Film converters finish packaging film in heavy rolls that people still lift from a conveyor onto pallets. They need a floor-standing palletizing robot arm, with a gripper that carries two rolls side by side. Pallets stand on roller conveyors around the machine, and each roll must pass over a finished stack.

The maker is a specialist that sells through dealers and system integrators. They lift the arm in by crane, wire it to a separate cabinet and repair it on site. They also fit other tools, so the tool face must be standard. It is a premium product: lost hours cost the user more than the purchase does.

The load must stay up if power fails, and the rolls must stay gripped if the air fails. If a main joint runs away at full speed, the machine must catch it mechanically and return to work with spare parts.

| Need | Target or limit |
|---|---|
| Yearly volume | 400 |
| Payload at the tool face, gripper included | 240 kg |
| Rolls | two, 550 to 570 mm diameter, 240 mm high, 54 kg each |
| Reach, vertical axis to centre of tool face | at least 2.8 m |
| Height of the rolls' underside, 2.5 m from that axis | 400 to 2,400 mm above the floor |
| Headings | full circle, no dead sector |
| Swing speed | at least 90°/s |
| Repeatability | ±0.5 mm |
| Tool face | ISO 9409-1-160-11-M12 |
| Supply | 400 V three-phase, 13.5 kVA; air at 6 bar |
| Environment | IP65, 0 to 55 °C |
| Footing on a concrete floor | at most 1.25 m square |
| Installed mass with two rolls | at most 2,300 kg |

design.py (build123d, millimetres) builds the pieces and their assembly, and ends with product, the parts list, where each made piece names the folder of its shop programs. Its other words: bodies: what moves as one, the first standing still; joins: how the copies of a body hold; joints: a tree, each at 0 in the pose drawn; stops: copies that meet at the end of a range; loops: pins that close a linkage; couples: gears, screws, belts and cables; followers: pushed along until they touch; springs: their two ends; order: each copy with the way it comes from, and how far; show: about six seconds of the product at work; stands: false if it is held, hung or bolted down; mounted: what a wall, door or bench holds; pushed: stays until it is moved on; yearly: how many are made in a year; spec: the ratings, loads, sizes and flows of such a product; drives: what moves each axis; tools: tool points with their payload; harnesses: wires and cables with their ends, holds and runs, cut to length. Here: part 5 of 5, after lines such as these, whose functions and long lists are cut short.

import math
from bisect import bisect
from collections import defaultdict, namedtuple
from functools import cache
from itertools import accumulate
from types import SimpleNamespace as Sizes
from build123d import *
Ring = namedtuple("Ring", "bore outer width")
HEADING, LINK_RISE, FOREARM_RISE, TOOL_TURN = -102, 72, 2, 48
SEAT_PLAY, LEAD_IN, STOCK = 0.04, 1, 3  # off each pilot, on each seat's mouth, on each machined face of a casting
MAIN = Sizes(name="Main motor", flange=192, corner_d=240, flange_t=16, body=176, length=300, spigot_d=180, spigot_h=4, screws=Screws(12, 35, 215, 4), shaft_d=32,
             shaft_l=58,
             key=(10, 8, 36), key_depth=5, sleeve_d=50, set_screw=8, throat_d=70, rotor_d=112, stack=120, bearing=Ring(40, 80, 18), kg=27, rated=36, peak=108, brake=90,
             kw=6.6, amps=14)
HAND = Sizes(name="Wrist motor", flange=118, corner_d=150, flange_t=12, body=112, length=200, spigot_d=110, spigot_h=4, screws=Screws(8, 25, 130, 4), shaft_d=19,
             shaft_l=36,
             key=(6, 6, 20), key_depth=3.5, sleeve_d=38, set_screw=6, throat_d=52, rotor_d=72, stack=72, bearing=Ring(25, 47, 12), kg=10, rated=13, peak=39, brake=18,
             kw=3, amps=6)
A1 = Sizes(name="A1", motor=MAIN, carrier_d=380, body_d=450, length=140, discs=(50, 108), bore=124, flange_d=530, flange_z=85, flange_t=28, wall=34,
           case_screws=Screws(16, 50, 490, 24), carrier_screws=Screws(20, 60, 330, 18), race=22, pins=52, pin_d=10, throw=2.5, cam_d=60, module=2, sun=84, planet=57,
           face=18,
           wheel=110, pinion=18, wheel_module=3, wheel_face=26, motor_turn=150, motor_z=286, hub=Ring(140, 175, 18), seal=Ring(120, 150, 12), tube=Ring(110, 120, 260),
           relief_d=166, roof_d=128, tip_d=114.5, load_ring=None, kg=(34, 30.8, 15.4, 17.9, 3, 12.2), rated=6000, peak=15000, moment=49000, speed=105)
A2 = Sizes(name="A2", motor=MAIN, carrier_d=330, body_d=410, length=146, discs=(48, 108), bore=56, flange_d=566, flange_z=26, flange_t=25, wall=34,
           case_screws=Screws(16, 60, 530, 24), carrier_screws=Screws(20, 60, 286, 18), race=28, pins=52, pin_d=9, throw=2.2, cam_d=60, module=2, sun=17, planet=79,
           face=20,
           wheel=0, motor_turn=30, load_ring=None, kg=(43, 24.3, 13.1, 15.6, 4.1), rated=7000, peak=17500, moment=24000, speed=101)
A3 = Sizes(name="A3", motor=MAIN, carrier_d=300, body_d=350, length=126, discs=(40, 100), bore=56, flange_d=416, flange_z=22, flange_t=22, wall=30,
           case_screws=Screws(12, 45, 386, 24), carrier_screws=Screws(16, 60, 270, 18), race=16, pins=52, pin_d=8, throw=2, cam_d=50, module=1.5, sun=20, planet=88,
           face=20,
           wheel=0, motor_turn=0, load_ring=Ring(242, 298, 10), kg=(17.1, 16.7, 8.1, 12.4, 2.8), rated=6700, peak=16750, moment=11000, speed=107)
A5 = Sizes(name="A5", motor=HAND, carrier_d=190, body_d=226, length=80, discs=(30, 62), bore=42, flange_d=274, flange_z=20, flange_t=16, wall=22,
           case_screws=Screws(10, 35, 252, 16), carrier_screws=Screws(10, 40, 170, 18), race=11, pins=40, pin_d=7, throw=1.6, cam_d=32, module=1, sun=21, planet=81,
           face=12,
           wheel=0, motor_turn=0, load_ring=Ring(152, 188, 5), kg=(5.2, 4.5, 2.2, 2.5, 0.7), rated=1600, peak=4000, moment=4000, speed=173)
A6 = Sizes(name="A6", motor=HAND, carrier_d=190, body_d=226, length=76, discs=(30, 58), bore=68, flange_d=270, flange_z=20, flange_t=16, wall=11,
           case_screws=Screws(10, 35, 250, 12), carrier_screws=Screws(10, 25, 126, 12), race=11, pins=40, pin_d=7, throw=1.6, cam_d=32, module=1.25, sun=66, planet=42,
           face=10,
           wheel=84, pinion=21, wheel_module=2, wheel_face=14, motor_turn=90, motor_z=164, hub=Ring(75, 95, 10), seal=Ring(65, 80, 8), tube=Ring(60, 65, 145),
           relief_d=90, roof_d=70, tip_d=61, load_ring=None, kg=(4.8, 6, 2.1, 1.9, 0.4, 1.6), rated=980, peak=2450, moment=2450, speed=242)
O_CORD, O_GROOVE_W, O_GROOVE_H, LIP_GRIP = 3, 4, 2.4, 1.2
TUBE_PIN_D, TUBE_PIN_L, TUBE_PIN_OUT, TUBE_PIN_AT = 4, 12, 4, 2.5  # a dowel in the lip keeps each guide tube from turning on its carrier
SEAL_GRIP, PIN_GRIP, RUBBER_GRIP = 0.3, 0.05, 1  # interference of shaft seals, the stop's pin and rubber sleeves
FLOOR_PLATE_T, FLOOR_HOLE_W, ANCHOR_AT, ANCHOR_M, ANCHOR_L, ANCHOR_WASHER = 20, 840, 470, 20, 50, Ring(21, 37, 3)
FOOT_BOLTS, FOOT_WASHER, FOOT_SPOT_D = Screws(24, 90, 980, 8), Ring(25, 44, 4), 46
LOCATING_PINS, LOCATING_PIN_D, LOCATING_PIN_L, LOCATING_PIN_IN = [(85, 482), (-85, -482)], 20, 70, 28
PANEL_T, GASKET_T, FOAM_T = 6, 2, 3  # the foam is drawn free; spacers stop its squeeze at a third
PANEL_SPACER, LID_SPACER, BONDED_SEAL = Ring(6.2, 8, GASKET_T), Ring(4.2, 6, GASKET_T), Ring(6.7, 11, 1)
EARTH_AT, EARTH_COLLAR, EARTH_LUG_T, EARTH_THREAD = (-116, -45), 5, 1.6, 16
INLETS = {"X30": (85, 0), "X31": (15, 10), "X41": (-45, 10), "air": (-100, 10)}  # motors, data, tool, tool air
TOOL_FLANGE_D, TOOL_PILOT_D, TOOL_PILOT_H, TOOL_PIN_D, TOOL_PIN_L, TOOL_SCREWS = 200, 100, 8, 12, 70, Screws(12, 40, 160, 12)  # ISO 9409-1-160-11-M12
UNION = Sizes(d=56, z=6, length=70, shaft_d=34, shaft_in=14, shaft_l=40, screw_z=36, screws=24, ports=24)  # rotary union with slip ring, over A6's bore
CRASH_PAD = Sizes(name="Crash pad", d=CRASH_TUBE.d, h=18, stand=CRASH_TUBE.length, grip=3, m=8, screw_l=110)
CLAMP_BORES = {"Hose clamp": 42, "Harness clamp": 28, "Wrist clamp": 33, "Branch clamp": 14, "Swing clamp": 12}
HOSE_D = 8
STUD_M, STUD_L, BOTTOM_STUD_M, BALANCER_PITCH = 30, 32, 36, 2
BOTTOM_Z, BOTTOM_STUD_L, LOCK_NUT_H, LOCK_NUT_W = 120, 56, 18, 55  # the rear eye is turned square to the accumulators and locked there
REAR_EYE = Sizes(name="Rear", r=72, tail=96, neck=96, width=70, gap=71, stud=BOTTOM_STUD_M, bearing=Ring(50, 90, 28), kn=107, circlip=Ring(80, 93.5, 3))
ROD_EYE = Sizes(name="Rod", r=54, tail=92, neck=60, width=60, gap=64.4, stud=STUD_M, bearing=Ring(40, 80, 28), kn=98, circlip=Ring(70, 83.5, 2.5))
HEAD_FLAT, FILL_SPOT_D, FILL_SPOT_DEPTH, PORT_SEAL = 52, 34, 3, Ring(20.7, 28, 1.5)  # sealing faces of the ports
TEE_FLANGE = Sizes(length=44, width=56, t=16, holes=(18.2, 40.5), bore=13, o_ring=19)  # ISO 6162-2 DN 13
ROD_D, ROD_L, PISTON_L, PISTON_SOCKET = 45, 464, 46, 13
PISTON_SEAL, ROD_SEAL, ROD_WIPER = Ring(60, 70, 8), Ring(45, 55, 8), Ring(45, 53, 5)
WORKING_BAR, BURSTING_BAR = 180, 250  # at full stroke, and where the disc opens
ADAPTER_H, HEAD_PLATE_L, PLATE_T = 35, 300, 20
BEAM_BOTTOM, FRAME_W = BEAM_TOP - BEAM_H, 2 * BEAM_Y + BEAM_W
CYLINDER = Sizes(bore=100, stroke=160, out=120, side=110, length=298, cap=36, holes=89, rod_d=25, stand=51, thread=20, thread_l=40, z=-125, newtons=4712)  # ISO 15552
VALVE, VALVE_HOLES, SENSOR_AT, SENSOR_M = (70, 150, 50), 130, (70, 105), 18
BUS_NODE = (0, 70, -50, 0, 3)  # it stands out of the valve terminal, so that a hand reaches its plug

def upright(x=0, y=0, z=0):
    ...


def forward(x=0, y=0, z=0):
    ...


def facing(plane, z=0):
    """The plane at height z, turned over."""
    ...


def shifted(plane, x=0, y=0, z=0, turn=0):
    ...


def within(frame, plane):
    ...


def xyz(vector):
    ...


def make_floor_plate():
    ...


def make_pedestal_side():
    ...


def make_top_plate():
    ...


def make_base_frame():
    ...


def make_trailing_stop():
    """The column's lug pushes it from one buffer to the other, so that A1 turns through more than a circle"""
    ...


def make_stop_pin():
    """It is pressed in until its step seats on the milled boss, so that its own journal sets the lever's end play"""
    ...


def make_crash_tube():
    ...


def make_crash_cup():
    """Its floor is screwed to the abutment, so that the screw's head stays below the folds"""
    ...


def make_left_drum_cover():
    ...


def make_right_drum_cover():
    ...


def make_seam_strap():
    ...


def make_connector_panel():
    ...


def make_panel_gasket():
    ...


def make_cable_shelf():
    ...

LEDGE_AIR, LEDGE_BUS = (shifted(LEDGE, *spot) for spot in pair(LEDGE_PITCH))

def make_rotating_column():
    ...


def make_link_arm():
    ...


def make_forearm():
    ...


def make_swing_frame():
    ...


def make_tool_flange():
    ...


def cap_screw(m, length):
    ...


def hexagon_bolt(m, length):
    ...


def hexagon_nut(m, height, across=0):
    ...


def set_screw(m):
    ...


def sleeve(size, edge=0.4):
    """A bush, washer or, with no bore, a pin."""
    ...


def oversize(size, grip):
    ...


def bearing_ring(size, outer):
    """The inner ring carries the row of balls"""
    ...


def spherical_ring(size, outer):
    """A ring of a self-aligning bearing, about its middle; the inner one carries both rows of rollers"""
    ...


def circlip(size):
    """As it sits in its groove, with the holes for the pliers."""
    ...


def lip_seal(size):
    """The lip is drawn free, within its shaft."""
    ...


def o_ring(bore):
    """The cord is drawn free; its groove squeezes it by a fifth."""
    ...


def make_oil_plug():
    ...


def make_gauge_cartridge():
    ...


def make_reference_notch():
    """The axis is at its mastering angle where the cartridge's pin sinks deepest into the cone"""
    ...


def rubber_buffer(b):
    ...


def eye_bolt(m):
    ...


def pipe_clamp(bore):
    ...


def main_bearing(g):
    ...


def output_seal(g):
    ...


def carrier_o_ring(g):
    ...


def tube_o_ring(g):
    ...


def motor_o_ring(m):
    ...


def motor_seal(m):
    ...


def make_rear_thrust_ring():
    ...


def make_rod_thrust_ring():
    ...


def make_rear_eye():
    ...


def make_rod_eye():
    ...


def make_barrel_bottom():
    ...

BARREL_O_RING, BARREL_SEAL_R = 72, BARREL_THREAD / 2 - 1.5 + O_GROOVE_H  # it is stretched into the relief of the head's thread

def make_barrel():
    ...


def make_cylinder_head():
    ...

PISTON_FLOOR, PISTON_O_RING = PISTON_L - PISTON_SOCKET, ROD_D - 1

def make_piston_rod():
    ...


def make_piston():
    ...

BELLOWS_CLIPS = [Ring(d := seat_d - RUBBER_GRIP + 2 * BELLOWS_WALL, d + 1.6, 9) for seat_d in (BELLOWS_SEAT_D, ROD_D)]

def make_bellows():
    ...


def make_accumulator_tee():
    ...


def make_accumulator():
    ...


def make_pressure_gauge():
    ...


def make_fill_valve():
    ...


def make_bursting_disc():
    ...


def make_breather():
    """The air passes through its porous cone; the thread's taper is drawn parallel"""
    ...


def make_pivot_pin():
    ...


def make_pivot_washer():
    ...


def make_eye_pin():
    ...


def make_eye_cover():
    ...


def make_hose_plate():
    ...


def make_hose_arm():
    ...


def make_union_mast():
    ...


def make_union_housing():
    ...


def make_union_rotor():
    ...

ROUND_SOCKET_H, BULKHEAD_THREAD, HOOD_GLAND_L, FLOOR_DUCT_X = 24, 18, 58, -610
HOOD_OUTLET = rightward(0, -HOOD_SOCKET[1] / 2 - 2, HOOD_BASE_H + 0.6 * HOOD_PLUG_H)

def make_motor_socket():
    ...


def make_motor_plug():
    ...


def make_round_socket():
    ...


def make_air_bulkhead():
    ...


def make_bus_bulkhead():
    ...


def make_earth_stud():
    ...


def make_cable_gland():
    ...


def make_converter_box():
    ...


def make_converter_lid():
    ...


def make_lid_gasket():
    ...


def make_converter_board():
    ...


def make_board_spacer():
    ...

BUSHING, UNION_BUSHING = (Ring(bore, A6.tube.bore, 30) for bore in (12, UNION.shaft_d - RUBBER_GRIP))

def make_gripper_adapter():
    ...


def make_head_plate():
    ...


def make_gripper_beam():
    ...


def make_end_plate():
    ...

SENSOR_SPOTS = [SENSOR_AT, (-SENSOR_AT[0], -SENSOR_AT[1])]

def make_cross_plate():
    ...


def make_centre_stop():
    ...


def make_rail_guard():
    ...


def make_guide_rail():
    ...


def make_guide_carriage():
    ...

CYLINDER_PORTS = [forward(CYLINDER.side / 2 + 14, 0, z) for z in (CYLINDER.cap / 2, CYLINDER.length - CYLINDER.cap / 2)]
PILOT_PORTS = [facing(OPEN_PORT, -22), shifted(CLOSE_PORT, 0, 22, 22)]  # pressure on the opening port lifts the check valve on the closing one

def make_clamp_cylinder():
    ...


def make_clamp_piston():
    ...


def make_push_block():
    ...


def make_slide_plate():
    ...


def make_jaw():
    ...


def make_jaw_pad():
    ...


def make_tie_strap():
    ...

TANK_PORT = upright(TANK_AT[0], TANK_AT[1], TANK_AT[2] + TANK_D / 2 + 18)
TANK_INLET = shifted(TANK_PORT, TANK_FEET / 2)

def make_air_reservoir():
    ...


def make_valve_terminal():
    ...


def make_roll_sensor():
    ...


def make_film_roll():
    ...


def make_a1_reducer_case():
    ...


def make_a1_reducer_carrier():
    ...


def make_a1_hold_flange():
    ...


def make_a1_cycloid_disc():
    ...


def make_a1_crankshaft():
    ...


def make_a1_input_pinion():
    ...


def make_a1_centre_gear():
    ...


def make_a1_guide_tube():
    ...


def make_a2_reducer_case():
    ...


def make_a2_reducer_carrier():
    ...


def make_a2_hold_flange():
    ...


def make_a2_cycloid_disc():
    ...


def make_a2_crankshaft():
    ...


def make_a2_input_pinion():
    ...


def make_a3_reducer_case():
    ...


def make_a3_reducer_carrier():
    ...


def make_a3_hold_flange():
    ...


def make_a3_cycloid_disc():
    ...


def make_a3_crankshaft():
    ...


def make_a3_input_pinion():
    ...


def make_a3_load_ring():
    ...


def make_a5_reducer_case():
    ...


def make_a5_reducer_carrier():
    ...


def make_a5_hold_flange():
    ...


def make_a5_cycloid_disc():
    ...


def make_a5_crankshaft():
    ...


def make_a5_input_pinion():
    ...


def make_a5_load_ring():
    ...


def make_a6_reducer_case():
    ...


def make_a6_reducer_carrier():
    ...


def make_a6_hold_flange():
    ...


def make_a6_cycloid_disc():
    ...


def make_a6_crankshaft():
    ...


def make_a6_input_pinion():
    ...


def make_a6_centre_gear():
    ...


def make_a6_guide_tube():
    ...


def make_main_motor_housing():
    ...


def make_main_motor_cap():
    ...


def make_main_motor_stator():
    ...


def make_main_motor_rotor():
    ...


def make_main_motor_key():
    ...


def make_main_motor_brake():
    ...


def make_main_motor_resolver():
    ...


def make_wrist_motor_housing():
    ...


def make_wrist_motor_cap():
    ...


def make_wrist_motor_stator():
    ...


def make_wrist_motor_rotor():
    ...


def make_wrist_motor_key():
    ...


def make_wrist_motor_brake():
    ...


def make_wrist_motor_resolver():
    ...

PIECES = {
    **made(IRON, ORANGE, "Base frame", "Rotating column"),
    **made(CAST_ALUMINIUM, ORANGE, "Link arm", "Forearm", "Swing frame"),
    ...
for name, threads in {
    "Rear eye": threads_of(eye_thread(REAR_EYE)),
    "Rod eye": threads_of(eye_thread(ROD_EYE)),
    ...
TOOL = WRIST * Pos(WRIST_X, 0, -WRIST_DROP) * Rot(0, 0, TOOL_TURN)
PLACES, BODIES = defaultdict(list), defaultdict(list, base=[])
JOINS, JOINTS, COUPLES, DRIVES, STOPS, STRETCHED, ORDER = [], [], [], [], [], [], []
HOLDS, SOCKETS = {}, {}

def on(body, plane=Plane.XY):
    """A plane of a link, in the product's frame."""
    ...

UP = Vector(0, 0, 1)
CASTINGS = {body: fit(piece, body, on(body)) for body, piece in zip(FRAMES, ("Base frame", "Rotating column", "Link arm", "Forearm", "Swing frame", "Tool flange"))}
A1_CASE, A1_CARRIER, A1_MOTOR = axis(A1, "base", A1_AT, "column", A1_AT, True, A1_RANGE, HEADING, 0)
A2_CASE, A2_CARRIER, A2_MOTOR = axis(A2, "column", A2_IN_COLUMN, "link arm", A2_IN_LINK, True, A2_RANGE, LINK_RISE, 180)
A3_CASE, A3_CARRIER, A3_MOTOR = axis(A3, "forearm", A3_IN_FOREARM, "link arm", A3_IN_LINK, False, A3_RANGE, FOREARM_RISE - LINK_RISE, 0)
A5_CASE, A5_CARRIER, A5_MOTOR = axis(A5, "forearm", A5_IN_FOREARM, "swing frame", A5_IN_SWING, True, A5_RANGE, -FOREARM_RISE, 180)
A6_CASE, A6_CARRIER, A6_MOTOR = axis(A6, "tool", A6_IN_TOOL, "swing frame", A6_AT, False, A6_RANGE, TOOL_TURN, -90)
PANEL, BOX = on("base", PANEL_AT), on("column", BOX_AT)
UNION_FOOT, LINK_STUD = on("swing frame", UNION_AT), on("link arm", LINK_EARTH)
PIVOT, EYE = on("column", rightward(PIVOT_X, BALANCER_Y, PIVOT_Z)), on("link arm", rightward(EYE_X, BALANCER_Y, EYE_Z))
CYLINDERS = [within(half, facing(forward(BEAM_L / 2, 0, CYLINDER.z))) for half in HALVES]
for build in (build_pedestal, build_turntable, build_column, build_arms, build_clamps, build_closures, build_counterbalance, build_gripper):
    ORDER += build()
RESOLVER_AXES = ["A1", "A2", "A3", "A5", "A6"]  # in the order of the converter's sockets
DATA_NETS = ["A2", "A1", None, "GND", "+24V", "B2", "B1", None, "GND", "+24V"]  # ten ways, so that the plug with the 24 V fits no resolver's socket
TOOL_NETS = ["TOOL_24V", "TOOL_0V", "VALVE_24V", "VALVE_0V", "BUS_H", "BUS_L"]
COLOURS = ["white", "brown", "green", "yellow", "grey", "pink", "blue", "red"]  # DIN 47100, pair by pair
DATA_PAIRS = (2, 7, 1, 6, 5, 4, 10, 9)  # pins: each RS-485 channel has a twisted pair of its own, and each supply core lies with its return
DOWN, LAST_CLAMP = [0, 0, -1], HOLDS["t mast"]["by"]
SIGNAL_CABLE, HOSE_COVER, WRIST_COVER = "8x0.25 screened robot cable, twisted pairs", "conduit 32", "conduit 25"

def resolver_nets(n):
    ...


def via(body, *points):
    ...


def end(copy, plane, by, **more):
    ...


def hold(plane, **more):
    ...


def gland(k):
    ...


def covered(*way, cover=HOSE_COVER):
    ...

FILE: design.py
def signal_cable(start, stop, nets, amps=0.1, kind=SIGNAL_CABLE, pins=None):
    return {"kind": kind, "from": start, "to": stop,
            "cores": [[nets[pin - 1], str(pin), str(pin), colour, amps] for pin, colour in zip(pins or range(1, len(nets) + 1), COLOURS)]}


def air_hose(start, stop):
    return {"kind": "PU hose", "d": HOSE_D, "from": start, "to": stop}


def motor_wires(g, k):
    """X30 has the 15 phases first, then the 5 earth cores, then the brakes. The motor's M23 insert is 5 + PE, with its leading earth contact in third place."""
    n, amps, (size, brake) = g.name, g.motor.amps, (4, 1.5) if g.motor is MAIN else (1.5, 0.8)
    cores = [(f"{n}_U", 3 * k + 1, size, "brown", amps), (f"{n}_V", 3 * k + 2, size, "black", amps), ("PE", 16 + k, size, "green-yellow", 0),
             (f"{n}_BRAKE", 2 * k + 21, 0.75, "red", brake), (f"{n}_BRAKE_0V", 2 * k + 22, 0.75, "blue", brake), (f"{n}_W", 3 * k + 3, size, "grey", amps)]
    return [[net, f"X30.{pin}", f"{n}.{at_motor}", f"{mm2} mm2 flex 600 V {colour}", load] for at_motor, (net, pin, mm2, colour, load) in enumerate(cores, 1)]


def earth_ring(copy, seat, out, **more):
    return {"on": copy, "by": "ring M8", "at": xyz(seat.origin), "out": xyz(out), "row": xyz(seat.z_dir), **more}


def ledge_ends(side):
    """Both bulkheads on the column's ledge, from above or from below."""
    return {"ledge bus": end("Bus bulkhead-1", side(on("column", LEDGE_BUS)), "M12 8"), "ledge air": end("Air bulkhead-1", side(on("column", LEDGE_AIR)), "fitting")}


def resolver_ends(n):
    return {f"J{n}": {"board": "Converter board-1", "ref": f"J{RESOLVER_AXES.index(n) + 2}", "fitted_in_place": True,
                      "keyed": "its gland holds each lead in line with its own socket"},
            f"R{n}": {**SOCKETS[n][1], "by": "M23 12", "keyed": "12-pin insert"}}


def cable_set():
    inside, far = facing(PANEL, -10), RESOLVER_AXES[2:]
    ends = {"X30": end("Connector panel-1", shifted(inside, INLETS["X30"][0], -INLETS["X30"][1]), "heavy-duty 30", drawn="Motor socket-1", after="Motor socket-1",
                       amps=40, fitted_in_place=True),
            "X31": end("Connector panel-1", shifted(inside, INLETS["X31"][0], -INLETS["X31"][1], -4), "M23 12", drawn="Round socket-1", after="Round socket-1",
                       fitted_in_place=True),
            "X41": end("Connector panel-1", shifted(inside, INLETS["X41"][0], -INLETS["X41"][1], -4), "M23 12", drawn="Round socket-2", after="Round socket-2",
                       fitted_in_place=True),
            "air": end("Air bulkhead-2", shifted(inside, INLETS["air"][0], -INLETS["air"][1], 2), "fitting", after="Air bulkhead-2"),
            "earth": earth_ring("Earth stud-2", facing(shifted(PANEL, *EARTH_AT)), PANEL.x_dir, after="Earth stud-2"),
            "link earth": earth_ring("Earth stud-1", LINK_STUD.offset(EARTH_COLLAR), -LINK_STUD.x_dir),
            "J1": {"board": "Converter board-1", "ref": "J1", "fitted_in_place": True}, **ledge_ends(lambda plane: plane.offset(ROUND_SOCKET_H))}
    cables = [signal_cable("X31", "J1", DATA_NETS, 0.25, pins=DATA_PAIRS), signal_cable("X41", "ledge bus", TOOL_NETS, 0.5), air_hose("air", "ledge air")]
    wires = [["PE", "earth.1", "link earth.1", "6 mm2 flex green-yellow"]]
    for k, g in enumerate((A1, A2, A3, A5, A6)):
        ends[g.name] = {**SOCKETS[g.name][0], "by": "M23 6", "keyed": "6-pin insert"}
        wires += motor_wires(g, k)
    for n in far:
        ends.update(resolver_ends(n))
        cables.append(signal_cable(f"J{n}", f"R{n}", resolver_nets(n)))
    for name in ("A6", "RA6"):
        ends[name]["exit"] = DOWN
    holds = {**{name: clamp for name, clamp in HOLDS.items() if name.startswith("m ")}, **{f"gland {k}": gland(k) for k in (0, 3, 4, 5)}}
    runs = [["X30", 171, "m shelf"], ["X31", 159, "m shelf"], ["X41", 177, "m shelf"], ["air", 208, "m shelf"],
            ["earth", 250, *via("base", (-490, 85, 360), (-450, 50, 385)), "m shelf"],
            covered("m shelf", 1550, *via("base", (-245, -20, 325), (-225, -15, 170), (-110, -10, 55), (0, -5, 170), (5, -8, 690)), "m riser", cover="braid"),
            covered("m riser", 775, *via("column", (-10, -12, 1150), (-90, -35, 1195), (-180, -100, 1090), (-200, -200, 880)), "m bracket", cover="braid"),
            covered("m riser", 560, *via("column", (10, 0, 1160), (55, 70, 1210), (95, 125, 1100), (60, 114, 1005)), "A1", cover="braid"),
            covered("m riser", 830, *via("column", (0, 15, 1160), (-10, 120, 1190), (20, 190, 1050), (135, 195, 930), (260, 233, 915)), "A2", cover="braid"),
            ["m riser", 370, *via("column", (0, -30, 1135), (-30, -100, 1130), (-41, -120, 1020)), "ledge bus"],
            ["m riser", 430, *via("column", (-10, -25, 1140), (-65, -100, 1125), (-79, -120, 1020)), "ledge air"],
            ["m riser", 805, *via("column", (-25, -25, 1145), (-110, -70, 1110), (-140, -100, 920), (-120, -105, 760), (-40, -118, 695)), "gland 0", 94, "J1"],
            ["m hub", 450, *via("link arm", (15, -402, -75), (-45, -402, -112), (-190, -388, -108)), "link earth"],
            *([f"J{n}", 94, f"gland {k}", 420, "m bracket"] for k, n in enumerate(far, 3)),
            covered("m bracket", 935, *via("column", (-440, -260, 780), (-500, -370, 740), (-420, -480, 705), (-200, -499, 690)), "m side"),
            covered("m side", 880, *via("column", (280, -490, 690), (440, -440, 820)), "m hub"),
            covered("m hub", 1238, "m head"),
            covered("m head", 584, *via("link arm", (1330, -452, -40), (1440, -552, -110)), *via("forearm", (220, -540, 175)), "m elbow"),
            covered("m elbow", 645, *via("forearm", (470, -370, 200), (590, -160, 215)), "m forearm"),
            covered("m forearm", 565, *via("forearm", (805, 50, 185), (770, 135, 115), (620, 135, 45)), "m branch", cover="braid"),
            covered("m branch", 312, "A3", cover="braid"), ["m branch", 312, "RA3"],
            covered("m forearm", 485, *via("forearm", (815, 70, 190), (810, 190, 90)), "A5", cover="braid"),
            ["m forearm", 470, *via("forearm", (830, 70, 190), (835, 190, 100)), "RA5"],
            covered("m forearm", 875, *via("forearm", (850, 70, 200), (930, 260, 150), (1060, 345, 40), (1180, 300, -40)), "m wrist", cover="braid"),
            covered("m wrist", 190, "A6", cover="braid"), ["m wrist", 180, "RA6"]]
    return {"name": "Cable set", "after": LAST_CLAMP, "ends": ends, "holds": holds, "runs": runs, "cables": cables, "wires": wires}


def resolver_harness(k, length, *way):
    n = RESOLVER_AXES[k - 1]
    ends = resolver_ends(n)
    return {"name": f"Resolver {n}", "after": LAST_CLAMP, "ends": ends, "holds": {"gland": gland(k)},
            "runs": [[f"J{n}", 94, "gland", length, *via("column", *way), f"R{n}"]],
            "cables": [signal_cable(*ends, resolver_nets(n))]}


def valve_port(x, y):
    return end("Valve terminal-1", on("tool", upright(x, y, BEAM_BOTTOM + VALVE[2])), "fitting", after="@cross plate")


def tool_hose():
    """The wearing part of the tool's supply, from the column to the rotary union."""
    bus, air = (shifted(UNION_FOOT, 0, side * UNION.ports / 2, UNION.z + UNION.length) for side in (-1, 1))
    ends = {**ledge_ends(lambda plane: facing(plane, -BULKHEAD_THREAD)), "union bus": end("Union housing-1", bus, "M12 8"),
            "union air": end("Union housing-1", air, "fitting")}
    runs = [["ledge bus", 380, *via("column", (-70, -150, 755), (-200, -215, 724)), "t bracket"],
            ["ledge air", 375, *via("column", (-100, -150, 770), (-200, -210, 730)), "t bracket"],
            covered("t bracket", 935, *via("column", (-440, -260, 705), (-500, -370, 665), (-420, -480, 630), (-200, -499, 616)), "t side"),
            covered("t side", 1040, *via("column", (330, -510, 610), (560, -560, 760), (570, -585, 1020)), "t hub"),
            covered("t hub", 806, *via("link arm", (620, -572, 0)), "t head"),
            covered("t head", 960, *via("link arm", (1250, -570, 140), (1480, -610, 170), (1590, -620, -20)), "t elbow"),
            covered("t elbow", 715, *via("forearm", (500, -440, 150), (670, -220, 85)), "t forearm"),
            covered("t forearm", 600, *via("forearm", (1000, -210, -90), (1130, -195, -150)), "t wrist", cover=WRIST_COVER),
            covered("t wrist", 700, *via("swing frame", (340, -195, -105), (385, -205, 30), (345, -150, 160), (300, -60, 180)), "t mast", cover=WRIST_COVER),
            ["t mast", 61, "union bus"], ["t mast", 103, "union air"]]
    return {"name": "Tool hose", "after": LAST_CLAMP, "ends": ends, "holds": {name: clamp for name, clamp in HOLDS.items() if name.startswith("t ")}, "runs": runs,
            "cables": [signal_cable("ledge bus", "union bus", TOOL_NETS, 0.5), air_hose("ledge air", "union air")]}


def tool_leads():
    """They turn with the guide tube, from the union's rotor to the gripper. The hose is long enough to be led out over the beam, and goes into the reservoir."""
    lead, air = (facing(shifted(UNION_FOOT, side * UNION.shaft_d / 4), UNION.z - UNION.shaft_l) for side in (-1, 1))
    ends = {"rotor bus": end("Union rotor-1", lead, "lead"), "rotor air": end("Union rotor-1", air, "lead"),
            "inlet": end("Air reservoir-1", on("tool", TANK_INLET), "fitting", after="@gripper"),
            "bus": end("Valve terminal-1", on("tool", forward(BUS_NODE[1], BUS_NODE[2] / 2, BEAM_BOTTOM + 24)), "M12 8", exit=xyz(UP))}
    return {"name": "Tool leads", "after": "Hose bushing-1", "ends": ends,
            "holds": {"bushing": hold(on("tool", upright(z=BUSHING.width / 2 - ADAPTER_H)), by="Hose bushing-1")},
            "runs": [["rotor bus", 160, "bushing"], ["rotor air", 160, "bushing"], ["bushing", 200, "bus"],
                     ["bushing", 680, *via("tool", (15, -35, -90), (80, -95, -90), (175, -110, -70), (205, -200, 0), (75, -285, 25)), "inlet"]],
            "cables": [signal_cable("rotor bus", "bus", TOOL_NETS, 0.5), air_hose("rotor air", "inlet")]}


def gripper_harnesses():
    def single(name, start, stop, way, cable, after="@cross plate"):
        return {"name": name, "after": after, "ends": {"a": start, "b": stop}, "runs": [["a", *way, "b"]], "cables": [cable]}

    hose = air_hose("a", "b")
    harnesses = [single("Reservoir hose", valve_port(0, -42), end("Air reservoir-1", on("tool", TANK_PORT), "fitting", after="Air reservoir-1"),
                        [555, *via("tool", (-60, -70, -75), (-170, -110, -70), (-200, -200, 0), (-110, -285, 25))], hose)]
    for k, (cylinder, s) in enumerate(zip(CYLINDERS, (1, -1)), 1):
        for name, port, y, length, way in (("close", CYLINDER_PORTS[0], 42, 650, [(120, 100, -85), (400, 100, -100)]),
                                           ("open", CYLINDER_PORTS[1], 24, 395, [(110, 82, -80), (250, 85, -105)])):
            harnesses.append(single(f"Jaw {k} {name}", valve_port(s * 25, s * y),
                                    end(f"Clamp cylinder-{k}", within(cylinder, upright(*port.origin).offset(22)), "fitting", after=f"Clamp cylinder-{k}"),
                                    [length, *via("tool", *((s * a, s * b, c) for a, b, c in way))], hose))
        harnesses.append(single(f"Jaw {k} pilot", *(end(f"Clamp cylinder-{k}", within(cylinder, port), "fitting") for port in PILOT_PORTS), [222], hose,
                                f"Clamp cylinder-{k}"))
        harnesses.append(single(f"Roll sensor {k}", end("Valve terminal-1", on("tool", Plane((-s * 10, s * (VALVE[1] / 2 - 20), BEAM_BOTTOM + 35), z_dir=(0, s, 0))),
                                                        "M8 3"),
                                end(f"Roll sensor-{k}", on("tool", upright(*SENSOR_SPOTS[k - 1], BEAM_BOTTOM + 12)), "lead"),
                                [150, *via("tool", (s * 20, s * 120, -120), (s * 55, s * 110, -110))],
                                signal_cable("a", "b", ["+24V", "0V", f"ROLL_{k}"], kind="3x0.25 cable"), f"Roll sensor-{k}"))
    return harnesses


def cabinet_harnesses():
    front, hood = PANEL.offset(PANEL_T + ROUND_SOCKET_H), within(shifted(PANEL, *INLETS["X30"], PANEL_T), HOOD_OUTLET.offset(HOOD_GLAND_L))
    leads = {"X30": (end("Motor socket-1", hood, "heavy-duty 30", drawn="Motor plug-1", amps=40), {"kind": "grey motor cable, ready-made", "d": 24, "amps": MAIN.amps},
                     1053),
             "X31": (end("Round socket-1", shifted(front, *INLETS["X31"]), "M23 12", exit=DOWN), {"kind": "grey data cable, ready-made", "d": 9, "amps": 0.5}, 1200),
             "X41": (end("Round socket-2", shifted(front, *INLETS["X41"]), "M23 12", exit=DOWN, keyed="insert turned 20 degrees"),
                     {"kind": "grey bus cable, ready-made", "d": 9, "amps": 1}, 1200),
             "air": (end("Air bulkhead-2", shifted(front, *INLETS["air"]), "fitting"), air_hose("a", "b"), 1215)}
    return [{"name": f"Cabinet {name}", "ends": {"a": start, "b": {"by": "open", "at": [FLOOR_DUCT_X, -INLETS[name][0] / 3, 14], "out": [0, 0, 1]}},
             "runs": [["a", length, "b"]],
             "cables": [{**cable, "from": "a", "to": "b"}]} for name, (start, cable, length) in leads.items()]


def earth_lead():
    ends = {"a": earth_ring("Earth stud-2", shifted(PANEL, *EARTH_AT, PANEL_T + EARTH_COLLAR), DOWN), "b": {"by": "open", "at": [FLOOR_DUCT_X, 55, 14], "out": [0, 0, 1]}}
    return {"name": "Cabinet earth", "ends": ends, "runs": [["a", 1170, "b"]], "wires": [["PE", "a.1", "b.1", "16 mm2 flex green-yellow"]]}


HARNESSES = [cable_set(), resolver_harness(1, 655, (-10, -142, 740), (30, -150, 790), (78, -100, 790), (88, 0, 810), (105, 70, 920), (60, 78, 991)),
             resolver_harness(2, 855, (-10, -166, 740), (40, -170, 795), (92, -100, 790), (85, 30, 800), (110, 140, 880), (230, 215, 935)), tool_hose(), tool_leads(),
             *gripper_harnesses(), *cabinet_harnesses(), earth_lead()]


# ======== The work cycle: swing to the conveyor, lower, open, grip, lift, swing to the pallet and back

def level_move(seconds, heading, link_rise, forearm_rise, tool_turn):
    """A5 turns against A2 and A3, so that the flange faces down."""
    shoulder, wrist = link_rise - LINK_RISE, FOREARM_RISE - forearm_rise
    return {"move": {"A1": heading - HEADING, "A2": shoulder, "A3": -shoulder - wrist, "A5": wrist, "A6": tool_turn - TOOL_TURN}, "seconds": seconds}


def jaws_to(opening):
    return {"move": {"jaw 1": opening, "jaw 2": opening}, "seconds": 0.4}


if __name__ == "__main__":
    def copies(piece, shape):
        return [place * shape for place in PLACES[piece]]

    assembly = Compound(children=[
        *copies("Base frame", make_base_frame()),  # Base frame
        *copies("Rotating column", make_rotating_column()),  # Rotating column
        *copies("Link arm", make_link_arm()),  # Link arm
        *copies("Forearm", make_forearm()),  # Forearm
        *copies("Swing frame", make_swing_frame()),  # Swing frame
        *copies("Tool flange", make_tool_flange()),  # Tool flange
        *copies("A1 reducer case", make_a1_reducer_case()),  # A1 reducer case
        *copies("A1 reducer carrier", make_a1_reducer_carrier()),  # A1 reducer carrier
        *copies("A1 hold flange", make_a1_hold_flange()),  # A1 hold flange
        *copies("A1 output seal", lip_seal(output_seal(A1))),  # A1 output seal
        *copies("A1 main bearing outer ring", bearing_ring(main_bearing(A1), True)),  # A1 main bearing outer ring
        *copies("A1 main bearing inner ring", bearing_ring(main_bearing(A1), False)),  # A1 main bearing inner ring
        *copies("A1 crankshaft", make_a1_crankshaft()),  # A1 crankshaft
        *copies("A1 cycloid disc", make_a1_cycloid_disc()),  # A1 cycloid disc
        *copies("A1 case O-ring", o_ring(A1.body_d)),  # A1 case O-ring
        *copies("A1 carrier O-ring", o_ring(carrier_o_ring(A1))),  # A1 carrier O-ring
        *copies("A1 centre gear", make_a1_centre_gear()),  # A1 centre gear
        *copies("A1 gear bearing outer ring", bearing_ring(A1.hub, True)),  # A1 gear bearing outer ring
        *copies("A1 gear bearing inner ring", bearing_ring(A1.hub, False)),  # A1 gear bearing inner ring
        *copies("A1 tube seal", lip_seal(oversize(A1.seal, SEAL_GRIP))),  # A1 tube seal
        *copies("A1 guide tube", make_a1_guide_tube()),  # A1 guide tube
        *copies("A1 tube O-ring", o_ring(tube_o_ring(A1))),  # A1 tube O-ring
        *copies("Main motor housing", make_main_motor_housing()),  # Main motor housing
        *copies("Main motor stator", make_main_motor_stator()),  # Main motor stator
        *copies("Main motor cap", make_main_motor_cap()),  # Main motor cap
        *copies("Main motor brake", make_main_motor_brake()),  # Main motor brake
        *copies("Main motor resolver", make_main_motor_resolver()),  # Main motor resolver
        *copies("Main motor rotor", make_main_motor_rotor()),  # Main motor rotor
        *copies("Main motor key", make_main_motor_key()),  # Main motor key
        *copies("Main motor seal", lip_seal(motor_seal(MAIN))),  # Main motor seal
        *copies("Main motor bearing outer ring", bearing_ring(MAIN.bearing, True)),  # Main motor bearing outer ring
        *copies("Main motor bearing inner ring", bearing_ring(MAIN.bearing, False)),  # Main motor bearing inner ring
        *copies("A1 input pinion", make_a1_input_pinion()),  # A1 input pinion
        *copies("Set screw M8, thread lock", set_screw(8)),  # Set screw M8, thread lock
        *copies("Main motor O-ring", o_ring(motor_o_ring(MAIN))),  # Main motor O-ring
        *copies("A2 reducer case", make_a2_reducer_case()),  # A2 reducer case
        *copies("A2 reducer carrier", make_a2_reducer_carrier()),  # A2 reducer carrier
        *copies("A2 hold flange", make_a2_hold_flange()),  # A2 hold flange
        *copies("A2 output seal", lip_seal(output_seal(A2))),  # A2 output seal
        *copies("A2 main bearing outer ring", bearing_ring(main_bearing(A2), True)),  # A2 main bearing outer ring
        *copies("A2 main bearing inner ring", bearing_ring(main_bearing(A2), False)),  # A2 main bearing inner ring
        *copies("A2 crankshaft", make_a2_crankshaft()),  # A2 crankshaft
        *copies("A2 cycloid disc", make_a2_cycloid_disc()),  # A2 cycloid disc
        *copies("A2 case O-ring", o_ring(A2.body_d)),  # A2 case O-ring
        *copies("A2 carrier O-ring", o_ring(carrier_o_ring(A2))),  # A2 carrier O-ring
        *copies("A2 input pinion", make_a2_input_pinion()),  # A2 input pinion
        *copies("A3 reducer case", make_a3_reducer_case()),  # A3 reducer case
        *copies("A3 reducer carrier", make_a3_reducer_carrier()),  # A3 reducer carrier
        *copies("A3 hold flange", make_a3_hold_flange()),  # A3 hold flange
        *copies("A3 output seal", lip_seal(output_seal(A3))),  # A3 output seal
        *copies("A3 main bearing outer ring", bearing_ring(main_bearing(A3), True)),  # A3 main bearing outer ring
        *copies("A3 main bearing inner ring", bearing_ring(main_bearing(A3), False)),  # A3 main bearing inner ring
        *copies("A3 crankshaft", make_a3_crankshaft()),  # A3 crankshaft
        *copies("A3 cycloid disc", make_a3_cycloid_disc()),  # A3 cycloid disc
        *copies("A3 case O-ring", o_ring(A3.body_d)),  # A3 case O-ring
        *copies("A3 carrier O-ring", o_ring(carrier_o_ring(A3))),  # A3 carrier O-ring
        *copies("A3 input pinion", make_a3_input_pinion()),  # A3 input pinion
        *copies("A3 load ring", make_a3_load_ring()),  # A3 load ring
        *copies("A5 reducer case", make_a5_reducer_case()),  # A5 reducer case
        *copies("A5 reducer carrier", make_a5_reducer_carrier()),  # A5 reducer carrier
        *copies("A5 hold flange", make_a5_hold_flange()),  # A5 hold flange
        *copies("A5 output seal", lip_seal(output_seal(A5))),  # A5 output seal
        *copies("A5 main bearing outer ring", bearing_ring(main_bearing(A5), True)),  # A5 main bearing outer ring
        *copies("A5 main bearing inner ring", bearing_ring(main_bearing(A5), False)),  # A5 main bearing inner ring
        *copies("A5 crankshaft", make_a5_crankshaft()),  # A5 crankshaft
        *copies("A5 cycloid disc", make_a5_cycloid_disc()),  # A5 cycloid disc
        *copies("A5 case O-ring", o_ring(A5.body_d)),  # A5 case O-ring
        *copies("A5 carrier O-ring", o_ring(carrier_o_ring(A5))),  # A5 carrier O-ring
        *copies("Wrist motor housing", make_wrist_motor_housing()),  # Wrist motor housing
        *copies("Wrist motor stator", make_wrist_motor_stator()),  # Wrist motor stator
        *copies("Wrist motor cap", make_wrist_motor_cap()),  # Wrist motor cap
        *copies("Wrist motor brake", make_wrist_motor_brake()),  # Wrist motor brake
        *copies("Wrist motor resolver", make_wrist_motor_resolver()),  # Wrist motor resolver
        *copies("Wrist motor rotor", make_wrist_motor_rotor()),  # Wrist motor rotor
        *copies("Wrist motor key", make_wrist_motor_key()),  # Wrist motor key
        *copies("Wrist motor seal", lip_seal(motor_seal(HAND))),  # Wrist motor seal
        *copies("Wrist motor bearing outer ring", bearing_ring(HAND.bearing, True)),  # Wrist motor bearing outer ring
        *copies("Wrist motor bearing inner ring", bearing_ring(HAND.bearing, False)),  # Wrist motor bearing inner ring
        *copies("A5 input pinion", make_a5_input_pinion()),  # A5 input pinion
        *copies("A5 load ring", make_a5_load_ring()),  # A5 load ring
        *copies("Set screw M6, thread lock", set_screw(6)),  # Set screw M6, thread lock
        *copies("Wrist motor O-ring", o_ring(motor_o_ring(HAND))),  # Wrist motor O-ring
        *copies("A6 reducer case", make_a6_reducer_case()),  # A6 reducer case
        *copies("A6 reducer carrier", make_a6_reducer_carrier()),  # A6 reducer carrier
        *copies("A6 hold flange", make_a6_hold_flange()),  # A6 hold flange
        *copies("A6 output seal", lip_seal(output_seal(A6))),  # A6 output seal
        *copies("A6 main bearing outer ring", bearing_ring(main_bearing(A6), True)),  # A6 main bearing outer ring
        *copies("A6 main bearing inner ring", bearing_ring(main_bearing(A6), False)),  # A6 main bearing inner ring
        *copies("A6 crankshaft", make_a6_crankshaft()),  # A6 crankshaft
        *copies("A6 cycloid disc", make_a6_cycloid_disc()),  # A6 cycloid disc
        *copies("A6 case O-ring", o_ring(A6.body_d)),  # A6 case O-ring
        *copies("A6 carrier O-ring", o_ring(carrier_o_ring(A6))),  # A6 carrier O-ring
        *copies("A6 centre gear", make_a6_centre_gear()),  # A6 centre gear
        *copies("A6 gear bearing outer ring", bearing_ring(A6.hub, True)),  # A6 gear bearing outer ring
        *copies("A6 gear bearing inner ring", bearing_ring(A6.hub, False)),  # A6 gear bearing inner ring
        *copies("A6 tube seal", lip_seal(oversize(A6.seal, SEAL_GRIP))),  # A6 tube seal
        *copies("A6 guide tube", make_a6_guide_tube()),  # A6 guide tube
        *copies("A6 tube O-ring", o_ring(tube_o_ring(A6))),  # A6 tube O-ring
        *copies("Tube pin", sleeve(Ring(0, TUBE_PIN_D, TUBE_PIN_L))),  # Tube pin
        *copies("A6 input pinion", make_a6_input_pinion()),  # A6 input pinion
        *copies("Floor plate", make_floor_plate()),  # Floor plate
        *copies("Pedestal side", make_pedestal_side()),  # Pedestal side
        *copies("Top plate", make_top_plate()),  # Top plate
        *copies("Anchor washer", sleeve(ANCHOR_WASHER)),  # Anchor washer
        *copies("Anchor nut", hexagon_nut(ANCHOR_M, 18)),  # Anchor nut
        *copies("Anchor rod", sleeve(Ring(0, ANCHOR_M, ANCHOR_L))),  # Anchor rod
        *copies("Locating pin", sleeve(Ring(0, LOCATING_PIN_D, LOCATING_PIN_L), LEAD_IN)),  # Locating pin
        *copies("Oil plug", make_oil_plug()),  # Oil plug
        *copies("Trailing stop", make_trailing_stop()),  # Trailing stop
        *copies("Crash cup", make_crash_cup()),  # Crash cup
        *copies("Crash pad", rubber_buffer(CRASH_PAD)),  # Crash pad
        *copies("Crash tube", make_crash_tube()),  # Crash tube
        *copies("Stop pin", make_stop_pin()),  # Stop pin
        *copies("Left drum cover", make_left_drum_cover()),  # Left drum cover
        *copies("Seam strap", make_seam_strap()),  # Seam strap
        *copies("Foot washer", sleeve(FOOT_WASHER)),  # Foot washer
        *copies("Foot bolt", hexagon_bolt(FOOT_BOLTS.m, FOOT_BOLTS.length)),  # Foot bolt
        *copies("Right drum cover", make_right_drum_cover()),  # Right drum cover
        *copies("Harness clamp", pipe_clamp(CLAMP_BORES["Harness clamp"])),  # Harness clamp
        *copies("Hose clamp", pipe_clamp(CLAMP_BORES["Hose clamp"])),  # Hose clamp
        *copies("Lifting eye", eye_bolt(24)),  # Lifting eye
        *copies("Gripper eye bolt", eye_bolt(10)),  # Gripper eye bolt
        *copies("Gauge cartridge", make_gauge_cartridge()),  # Gauge cartridge
        *copies("Reference notch", make_reference_notch()),  # Reference notch
        *copies("Converter box", make_converter_box()),  # Converter box
        *copies("Bonded seal", sleeve(BONDED_SEAL, 0.1)),  # Bonded seal
        *copies("Cable gland", make_cable_gland()),  # Cable gland
        *copies("Board spacer", make_board_spacer()),  # Board spacer
        *copies("Converter board", make_converter_board()),  # Converter board
        *copies("Hose plate", make_hose_plate()),  # Hose plate
        *copies("Branch clamp", pipe_clamp(CLAMP_BORES["Branch clamp"])),  # Branch clamp
        *copies("Wrist clamp", pipe_clamp(CLAMP_BORES["Wrist clamp"])),  # Wrist clamp
        *copies("Swing clamp", pipe_clamp(CLAMP_BORES["Swing clamp"])),  # Swing clamp
        *copies("Hose arm", make_hose_arm()),  # Hose arm
        *copies("Connector panel", make_connector_panel()),  # Connector panel
        *copies("Cable shelf", make_cable_shelf()),  # Cable shelf
        *copies("Motor socket", make_motor_socket()),  # Motor socket
        *copies("Round socket", make_round_socket()),  # Round socket
        *copies("Air bulkhead", make_air_bulkhead()),  # Air bulkhead
        *copies("Bus bulkhead", make_bus_bulkhead()),  # Bus bulkhead
        *copies("Union mast", make_union_mast()),  # Union mast
        *copies("Union housing", make_union_housing()),  # Union housing
        *copies("Union rotor", make_union_rotor()),  # Union rotor
        *copies("Earth stud", make_earth_stud()),  # Earth stud
        *copies("Earth nut", hexagon_nut(8, 6.8)),  # Earth nut
        *copies("Panel gasket", make_panel_gasket()),  # Panel gasket
        *copies("Panel spacer", sleeve(PANEL_SPACER, 0.1)),  # Panel spacer
        *copies("Motor plug", make_motor_plug()),  # Motor plug
        *copies("Lid gasket", make_lid_gasket()),  # Lid gasket
        *copies("Lid spacer", sleeve(LID_SPACER, 0.1)),  # Lid spacer
        *copies("Converter lid", make_converter_lid()),  # Converter lid
        *copies("Piston rod", make_piston_rod()),  # Piston rod
        *copies("Piston", make_piston()),  # Piston
        *copies("Piston seal", sleeve(oversize(PISTON_SEAL, LIP_GRIP))),  # Piston seal
        *copies("Cylinder head", make_cylinder_head()),  # Cylinder head
        *copies("Rod seal", sleeve(ROD_SEAL._replace(bore=ROD_D - LIP_GRIP))),  # Rod seal
        *copies("Head O-ring", o_ring(BARREL_O_RING)),  # Head O-ring
        *copies("Piston O-ring", o_ring(PISTON_O_RING)),  # Piston O-ring
        *copies("Tee O-ring", o_ring(TEE_FLANGE.o_ring)),  # Tee O-ring
        *copies("Port seal", sleeve(PORT_SEAL, 0.1)),  # Port seal
        *copies("Rod wiper", sleeve(ROD_WIPER._replace(bore=ROD_D - LIP_GRIP))),  # Rod wiper
        *copies("Lock nut", hexagon_nut(BOTTOM_STUD_M, LOCK_NUT_H, LOCK_NUT_W)),  # Lock nut
        *copies("Barrel", make_barrel()),  # Barrel
        *copies("Barrel bottom", make_barrel_bottom()),  # Barrel bottom
        *copies("Rear eye", make_rear_eye()),  # Rear eye
        *copies("Rear eye bearing outer ring", spherical_ring(REAR_EYE.bearing, True)),  # Rear eye bearing outer ring
        *copies("Rear eye bearing inner ring", spherical_ring(REAR_EYE.bearing, False)),  # Rear eye bearing inner ring
        *copies("Rear circlip", circlip(REAR_EYE.circlip)),  # Rear circlip
        *copies("Rear thrust ring", make_rear_thrust_ring()),  # Rear thrust ring
        *copies("Bellows", make_bellows()),  # Bellows
        *copies("Head clip", sleeve(BELLOWS_CLIPS[0], 0.1)),  # Head clip
        *copies("Rod clip", sleeve(BELLOWS_CLIPS[1], 0.1)),  # Rod clip
        *copies("Rod eye", make_rod_eye()),  # Rod eye
        *copies("Rod eye bearing outer ring", spherical_ring(ROD_EYE.bearing, True)),  # Rod eye bearing outer ring
        *copies("Rod eye bearing inner ring", spherical_ring(ROD_EYE.bearing, False)),  # Rod eye bearing inner ring
        *copies("Rod circlip", circlip(ROD_EYE.circlip)),  # Rod circlip
        *copies("Rod thrust ring", make_rod_thrust_ring()),  # Rod thrust ring
        *copies("Pressure gauge", make_pressure_gauge()),  # Pressure gauge
        *copies("Accumulator tee", make_accumulator_tee()),  # Accumulator tee
        *copies("Accumulator", make_accumulator()),  # Accumulator
        *copies("Bursting disc", make_bursting_disc()),  # Bursting disc
        *copies("Fill valve", make_fill_valve()),  # Fill valve
        *copies("Breather", make_breather()),  # Breather
        *copies("Pivot pin", make_pivot_pin()),  # Pivot pin
        *copies("Pivot washer", make_pivot_washer()),  # Pivot washer
        *copies("Eye pin", make_eye_pin()),  # Eye pin
        *copies("Eye cover", make_eye_cover()),  # Eye cover
        *copies("Cross plate", make_cross_plate()),  # Cross plate
        *copies("Centre stop", make_centre_stop()),  # Centre stop
        *copies("Valve terminal", make_valve_terminal()),  # Valve terminal
        *copies("Roll sensor", make_roll_sensor()),  # Roll sensor
        *copies("Head plate", make_head_plate()),  # Head plate
        *copies("Gripper beam", make_gripper_beam()),  # Gripper beam
        *copies("Guide rail", make_guide_rail()),  # Guide rail

        *copies("Guide carriage", make_guide_carriage()),  # Guide carriage
        *copies("Clamp cylinder", make_clamp_cylinder()),  # Clamp cylinder
        *copies("Clamp piston", make_clamp_piston()),  # Clamp piston
        *copies("End plate", make_end_plate()),  # End plate
        *copies("Push block", make_push_block()),  # Push block
        *copies("Rod nut, thread lock", hexagon_nut(CYLINDER.thread, 10)),  # Rod nut, thread lock
        *copies("Slide plate", make_slide_plate()),  # Slide plate
        *copies("Jaw", make_jaw()),  # Jaw
        *copies("Jaw pad", make_jaw_pad()),  # Jaw pad
        *copies("Tie strap", make_tie_strap()),  # Tie strap
        *copies("Rail guard", make_rail_guard()),  # Rail guard
        *copies("Air reservoir", make_air_reservoir()),  # Air reservoir
        *copies("Flange pin", sleeve(Ring(0, TOOL_PIN_D, TOOL_PIN_L), LEAD_IN)),  # Flange pin
        *copies("Gripper adapter", make_gripper_adapter()),  # Gripper adapter
        *copies("Hose bushing", sleeve(oversize(BUSHING, RUBBER_GRIP))),  # Hose bushing
        *copies("Union bushing", sleeve(oversize(UNION_BUSHING, RUBBER_GRIP))),  # Union bushing
        *copies("Film roll", make_film_roll()),  # Film roll
        *copies("Cap screw M3x16, thread lock", cap_screw(3, 16)),  # Cap screw M3x16, thread lock
        *copies("Cap screw M4x10, thread lock", cap_screw(4, 10)),  # Cap screw M4x10, thread lock
        *copies("Cap screw M4x12", cap_screw(4, 12)),  # Cap screw M4x12
        *copies("Cap screw M6x8, thread lock", cap_screw(6, 8)),  # Cap screw M6x8, thread lock
        *copies("Cap screw M6x10, thread lock", cap_screw(6, 10)),  # Cap screw M6x10, thread lock
        *copies("Cap screw M6x12, thread lock", cap_screw(6, 12)),  # Cap screw M6x12, thread lock
        *copies("Cap screw M6x16", cap_screw(6, 16)),  # Cap screw M6x16
        *copies("Cap screw M6x20", cap_screw(6, 20)),  # Cap screw M6x20
        *copies("Cap screw M6x25", cap_screw(6, 25)),  # Cap screw M6x25
        *copies("Cap screw M6x30", cap_screw(6, 30)),  # Cap screw M6x30
        *copies("Cap screw M6x55", cap_screw(6, 55)),  # Cap screw M6x55
        *copies("Cap screw M6x60", cap_screw(6, 60)),  # Cap screw M6x60
        *copies("Cap screw M8x20, thread lock", cap_screw(8, 20)),  # Cap screw M8x20, thread lock
        *copies("Cap screw M8x25", cap_screw(8, 25)),  # Cap screw M8x25
        *copies("Cap screw M8x30", cap_screw(8, 30)),  # Cap screw M8x30
        *copies("Cap screw M8x110", cap_screw(8, 110)),  # Cap screw M8x110
        *copies("Cap screw M10x25", cap_screw(10, 25)),  # Cap screw M10x25
        *copies("Cap screw M10x35", cap_screw(10, 35)),  # Cap screw M10x35
        *copies("Cap screw M10x40", cap_screw(10, 40)),  # Cap screw M10x40
        *copies("Cap screw M12x35", cap_screw(12, 35)),  # Cap screw M12x35
        *copies("Cap screw M12x40", cap_screw(12, 40)),  # Cap screw M12x40
        *copies("Cap screw M12x45", cap_screw(12, 45)),  # Cap screw M12x45
        *copies("Cap screw M16x40, thread lock", cap_screw(16, 40)),  # Cap screw M16x40, thread lock
        *copies("Cap screw M16x50", cap_screw(16, 50)),  # Cap screw M16x50
        *copies("Cap screw M16x60", cap_screw(16, 60)),  # Cap screw M16x60
        *copies("Cap screw M20x60", cap_screw(20, 60)),  # Cap screw M20x60
    ])

product = {
    "name": "Five-axis palletizing robot arm with roll gripper",
    "yearly": 400,
    "pieces": {**PIECES, **{name: {"bought": name.split(",")[0].replace("Cap screw", "ISO4762")} for name in PLACES if name.startswith("Cap screw")}},
    "bodies": BODIES,
    "joins": JOINS,
    "joints": JOINTS,
    "stops": STOPS,
    "loops": [{"between": ["balancer rod", "link arm"], "at": xyz(EYE.origin), "axis": xyz(EYE.z_dir)}],
    "couples": COUPLES,
    "springs": STRETCHED,  # the bellows is clipped to head and rod, and stretches between them
    "followers": [{"joint": "trailing stop", "between": ["Trailing stop-1", "Rotating column-1"], "pushed": True}],
    # A2 is rated without the counterbalance, which takes 8400 N m off it at full reach
    "drives": DRIVES,
    "tools": [{"on": "Tool flange-1", "at": xyz(TOOL.position), "payload_kg": 240}],
    "harnesses": HARNESSES,
    "order": ORDER,
    "stands": False,
    "mounted": ["Floor plate-1", *ORDER[0]["put"]],
    "show": [level_move(1.3, 0, 55, -8, 90), level_move(0.7, 0, 30, -48, 90), jaws_to(100), jaws_to(0), level_move(0.7, 0, 60, -5, 90),
             level_move(1.7, -155, 55, -20, 0), level_move(0.9, HEADING, LINK_RISE, FOREARM_RISE, TOOL_TURN)],
    "spec": {
        "grams": 1000 * (1103 + 450 + 115 + 2 * 54),
        "volts": 400, "watts": 13500, "ip": 65, "ambient": 55, "celsius": [0, 55], "rpm": 4500,
        "mates": [["Tool flange-1", f"PCD {TOOL_SCREWS.pcd}"], ["Base frame-1", f"PCD {FOOT_BOLTS.pcd}"]],
        "loads": [{"in": "Barrel-1", "bar": BURSTING_BAR}],
    },
}
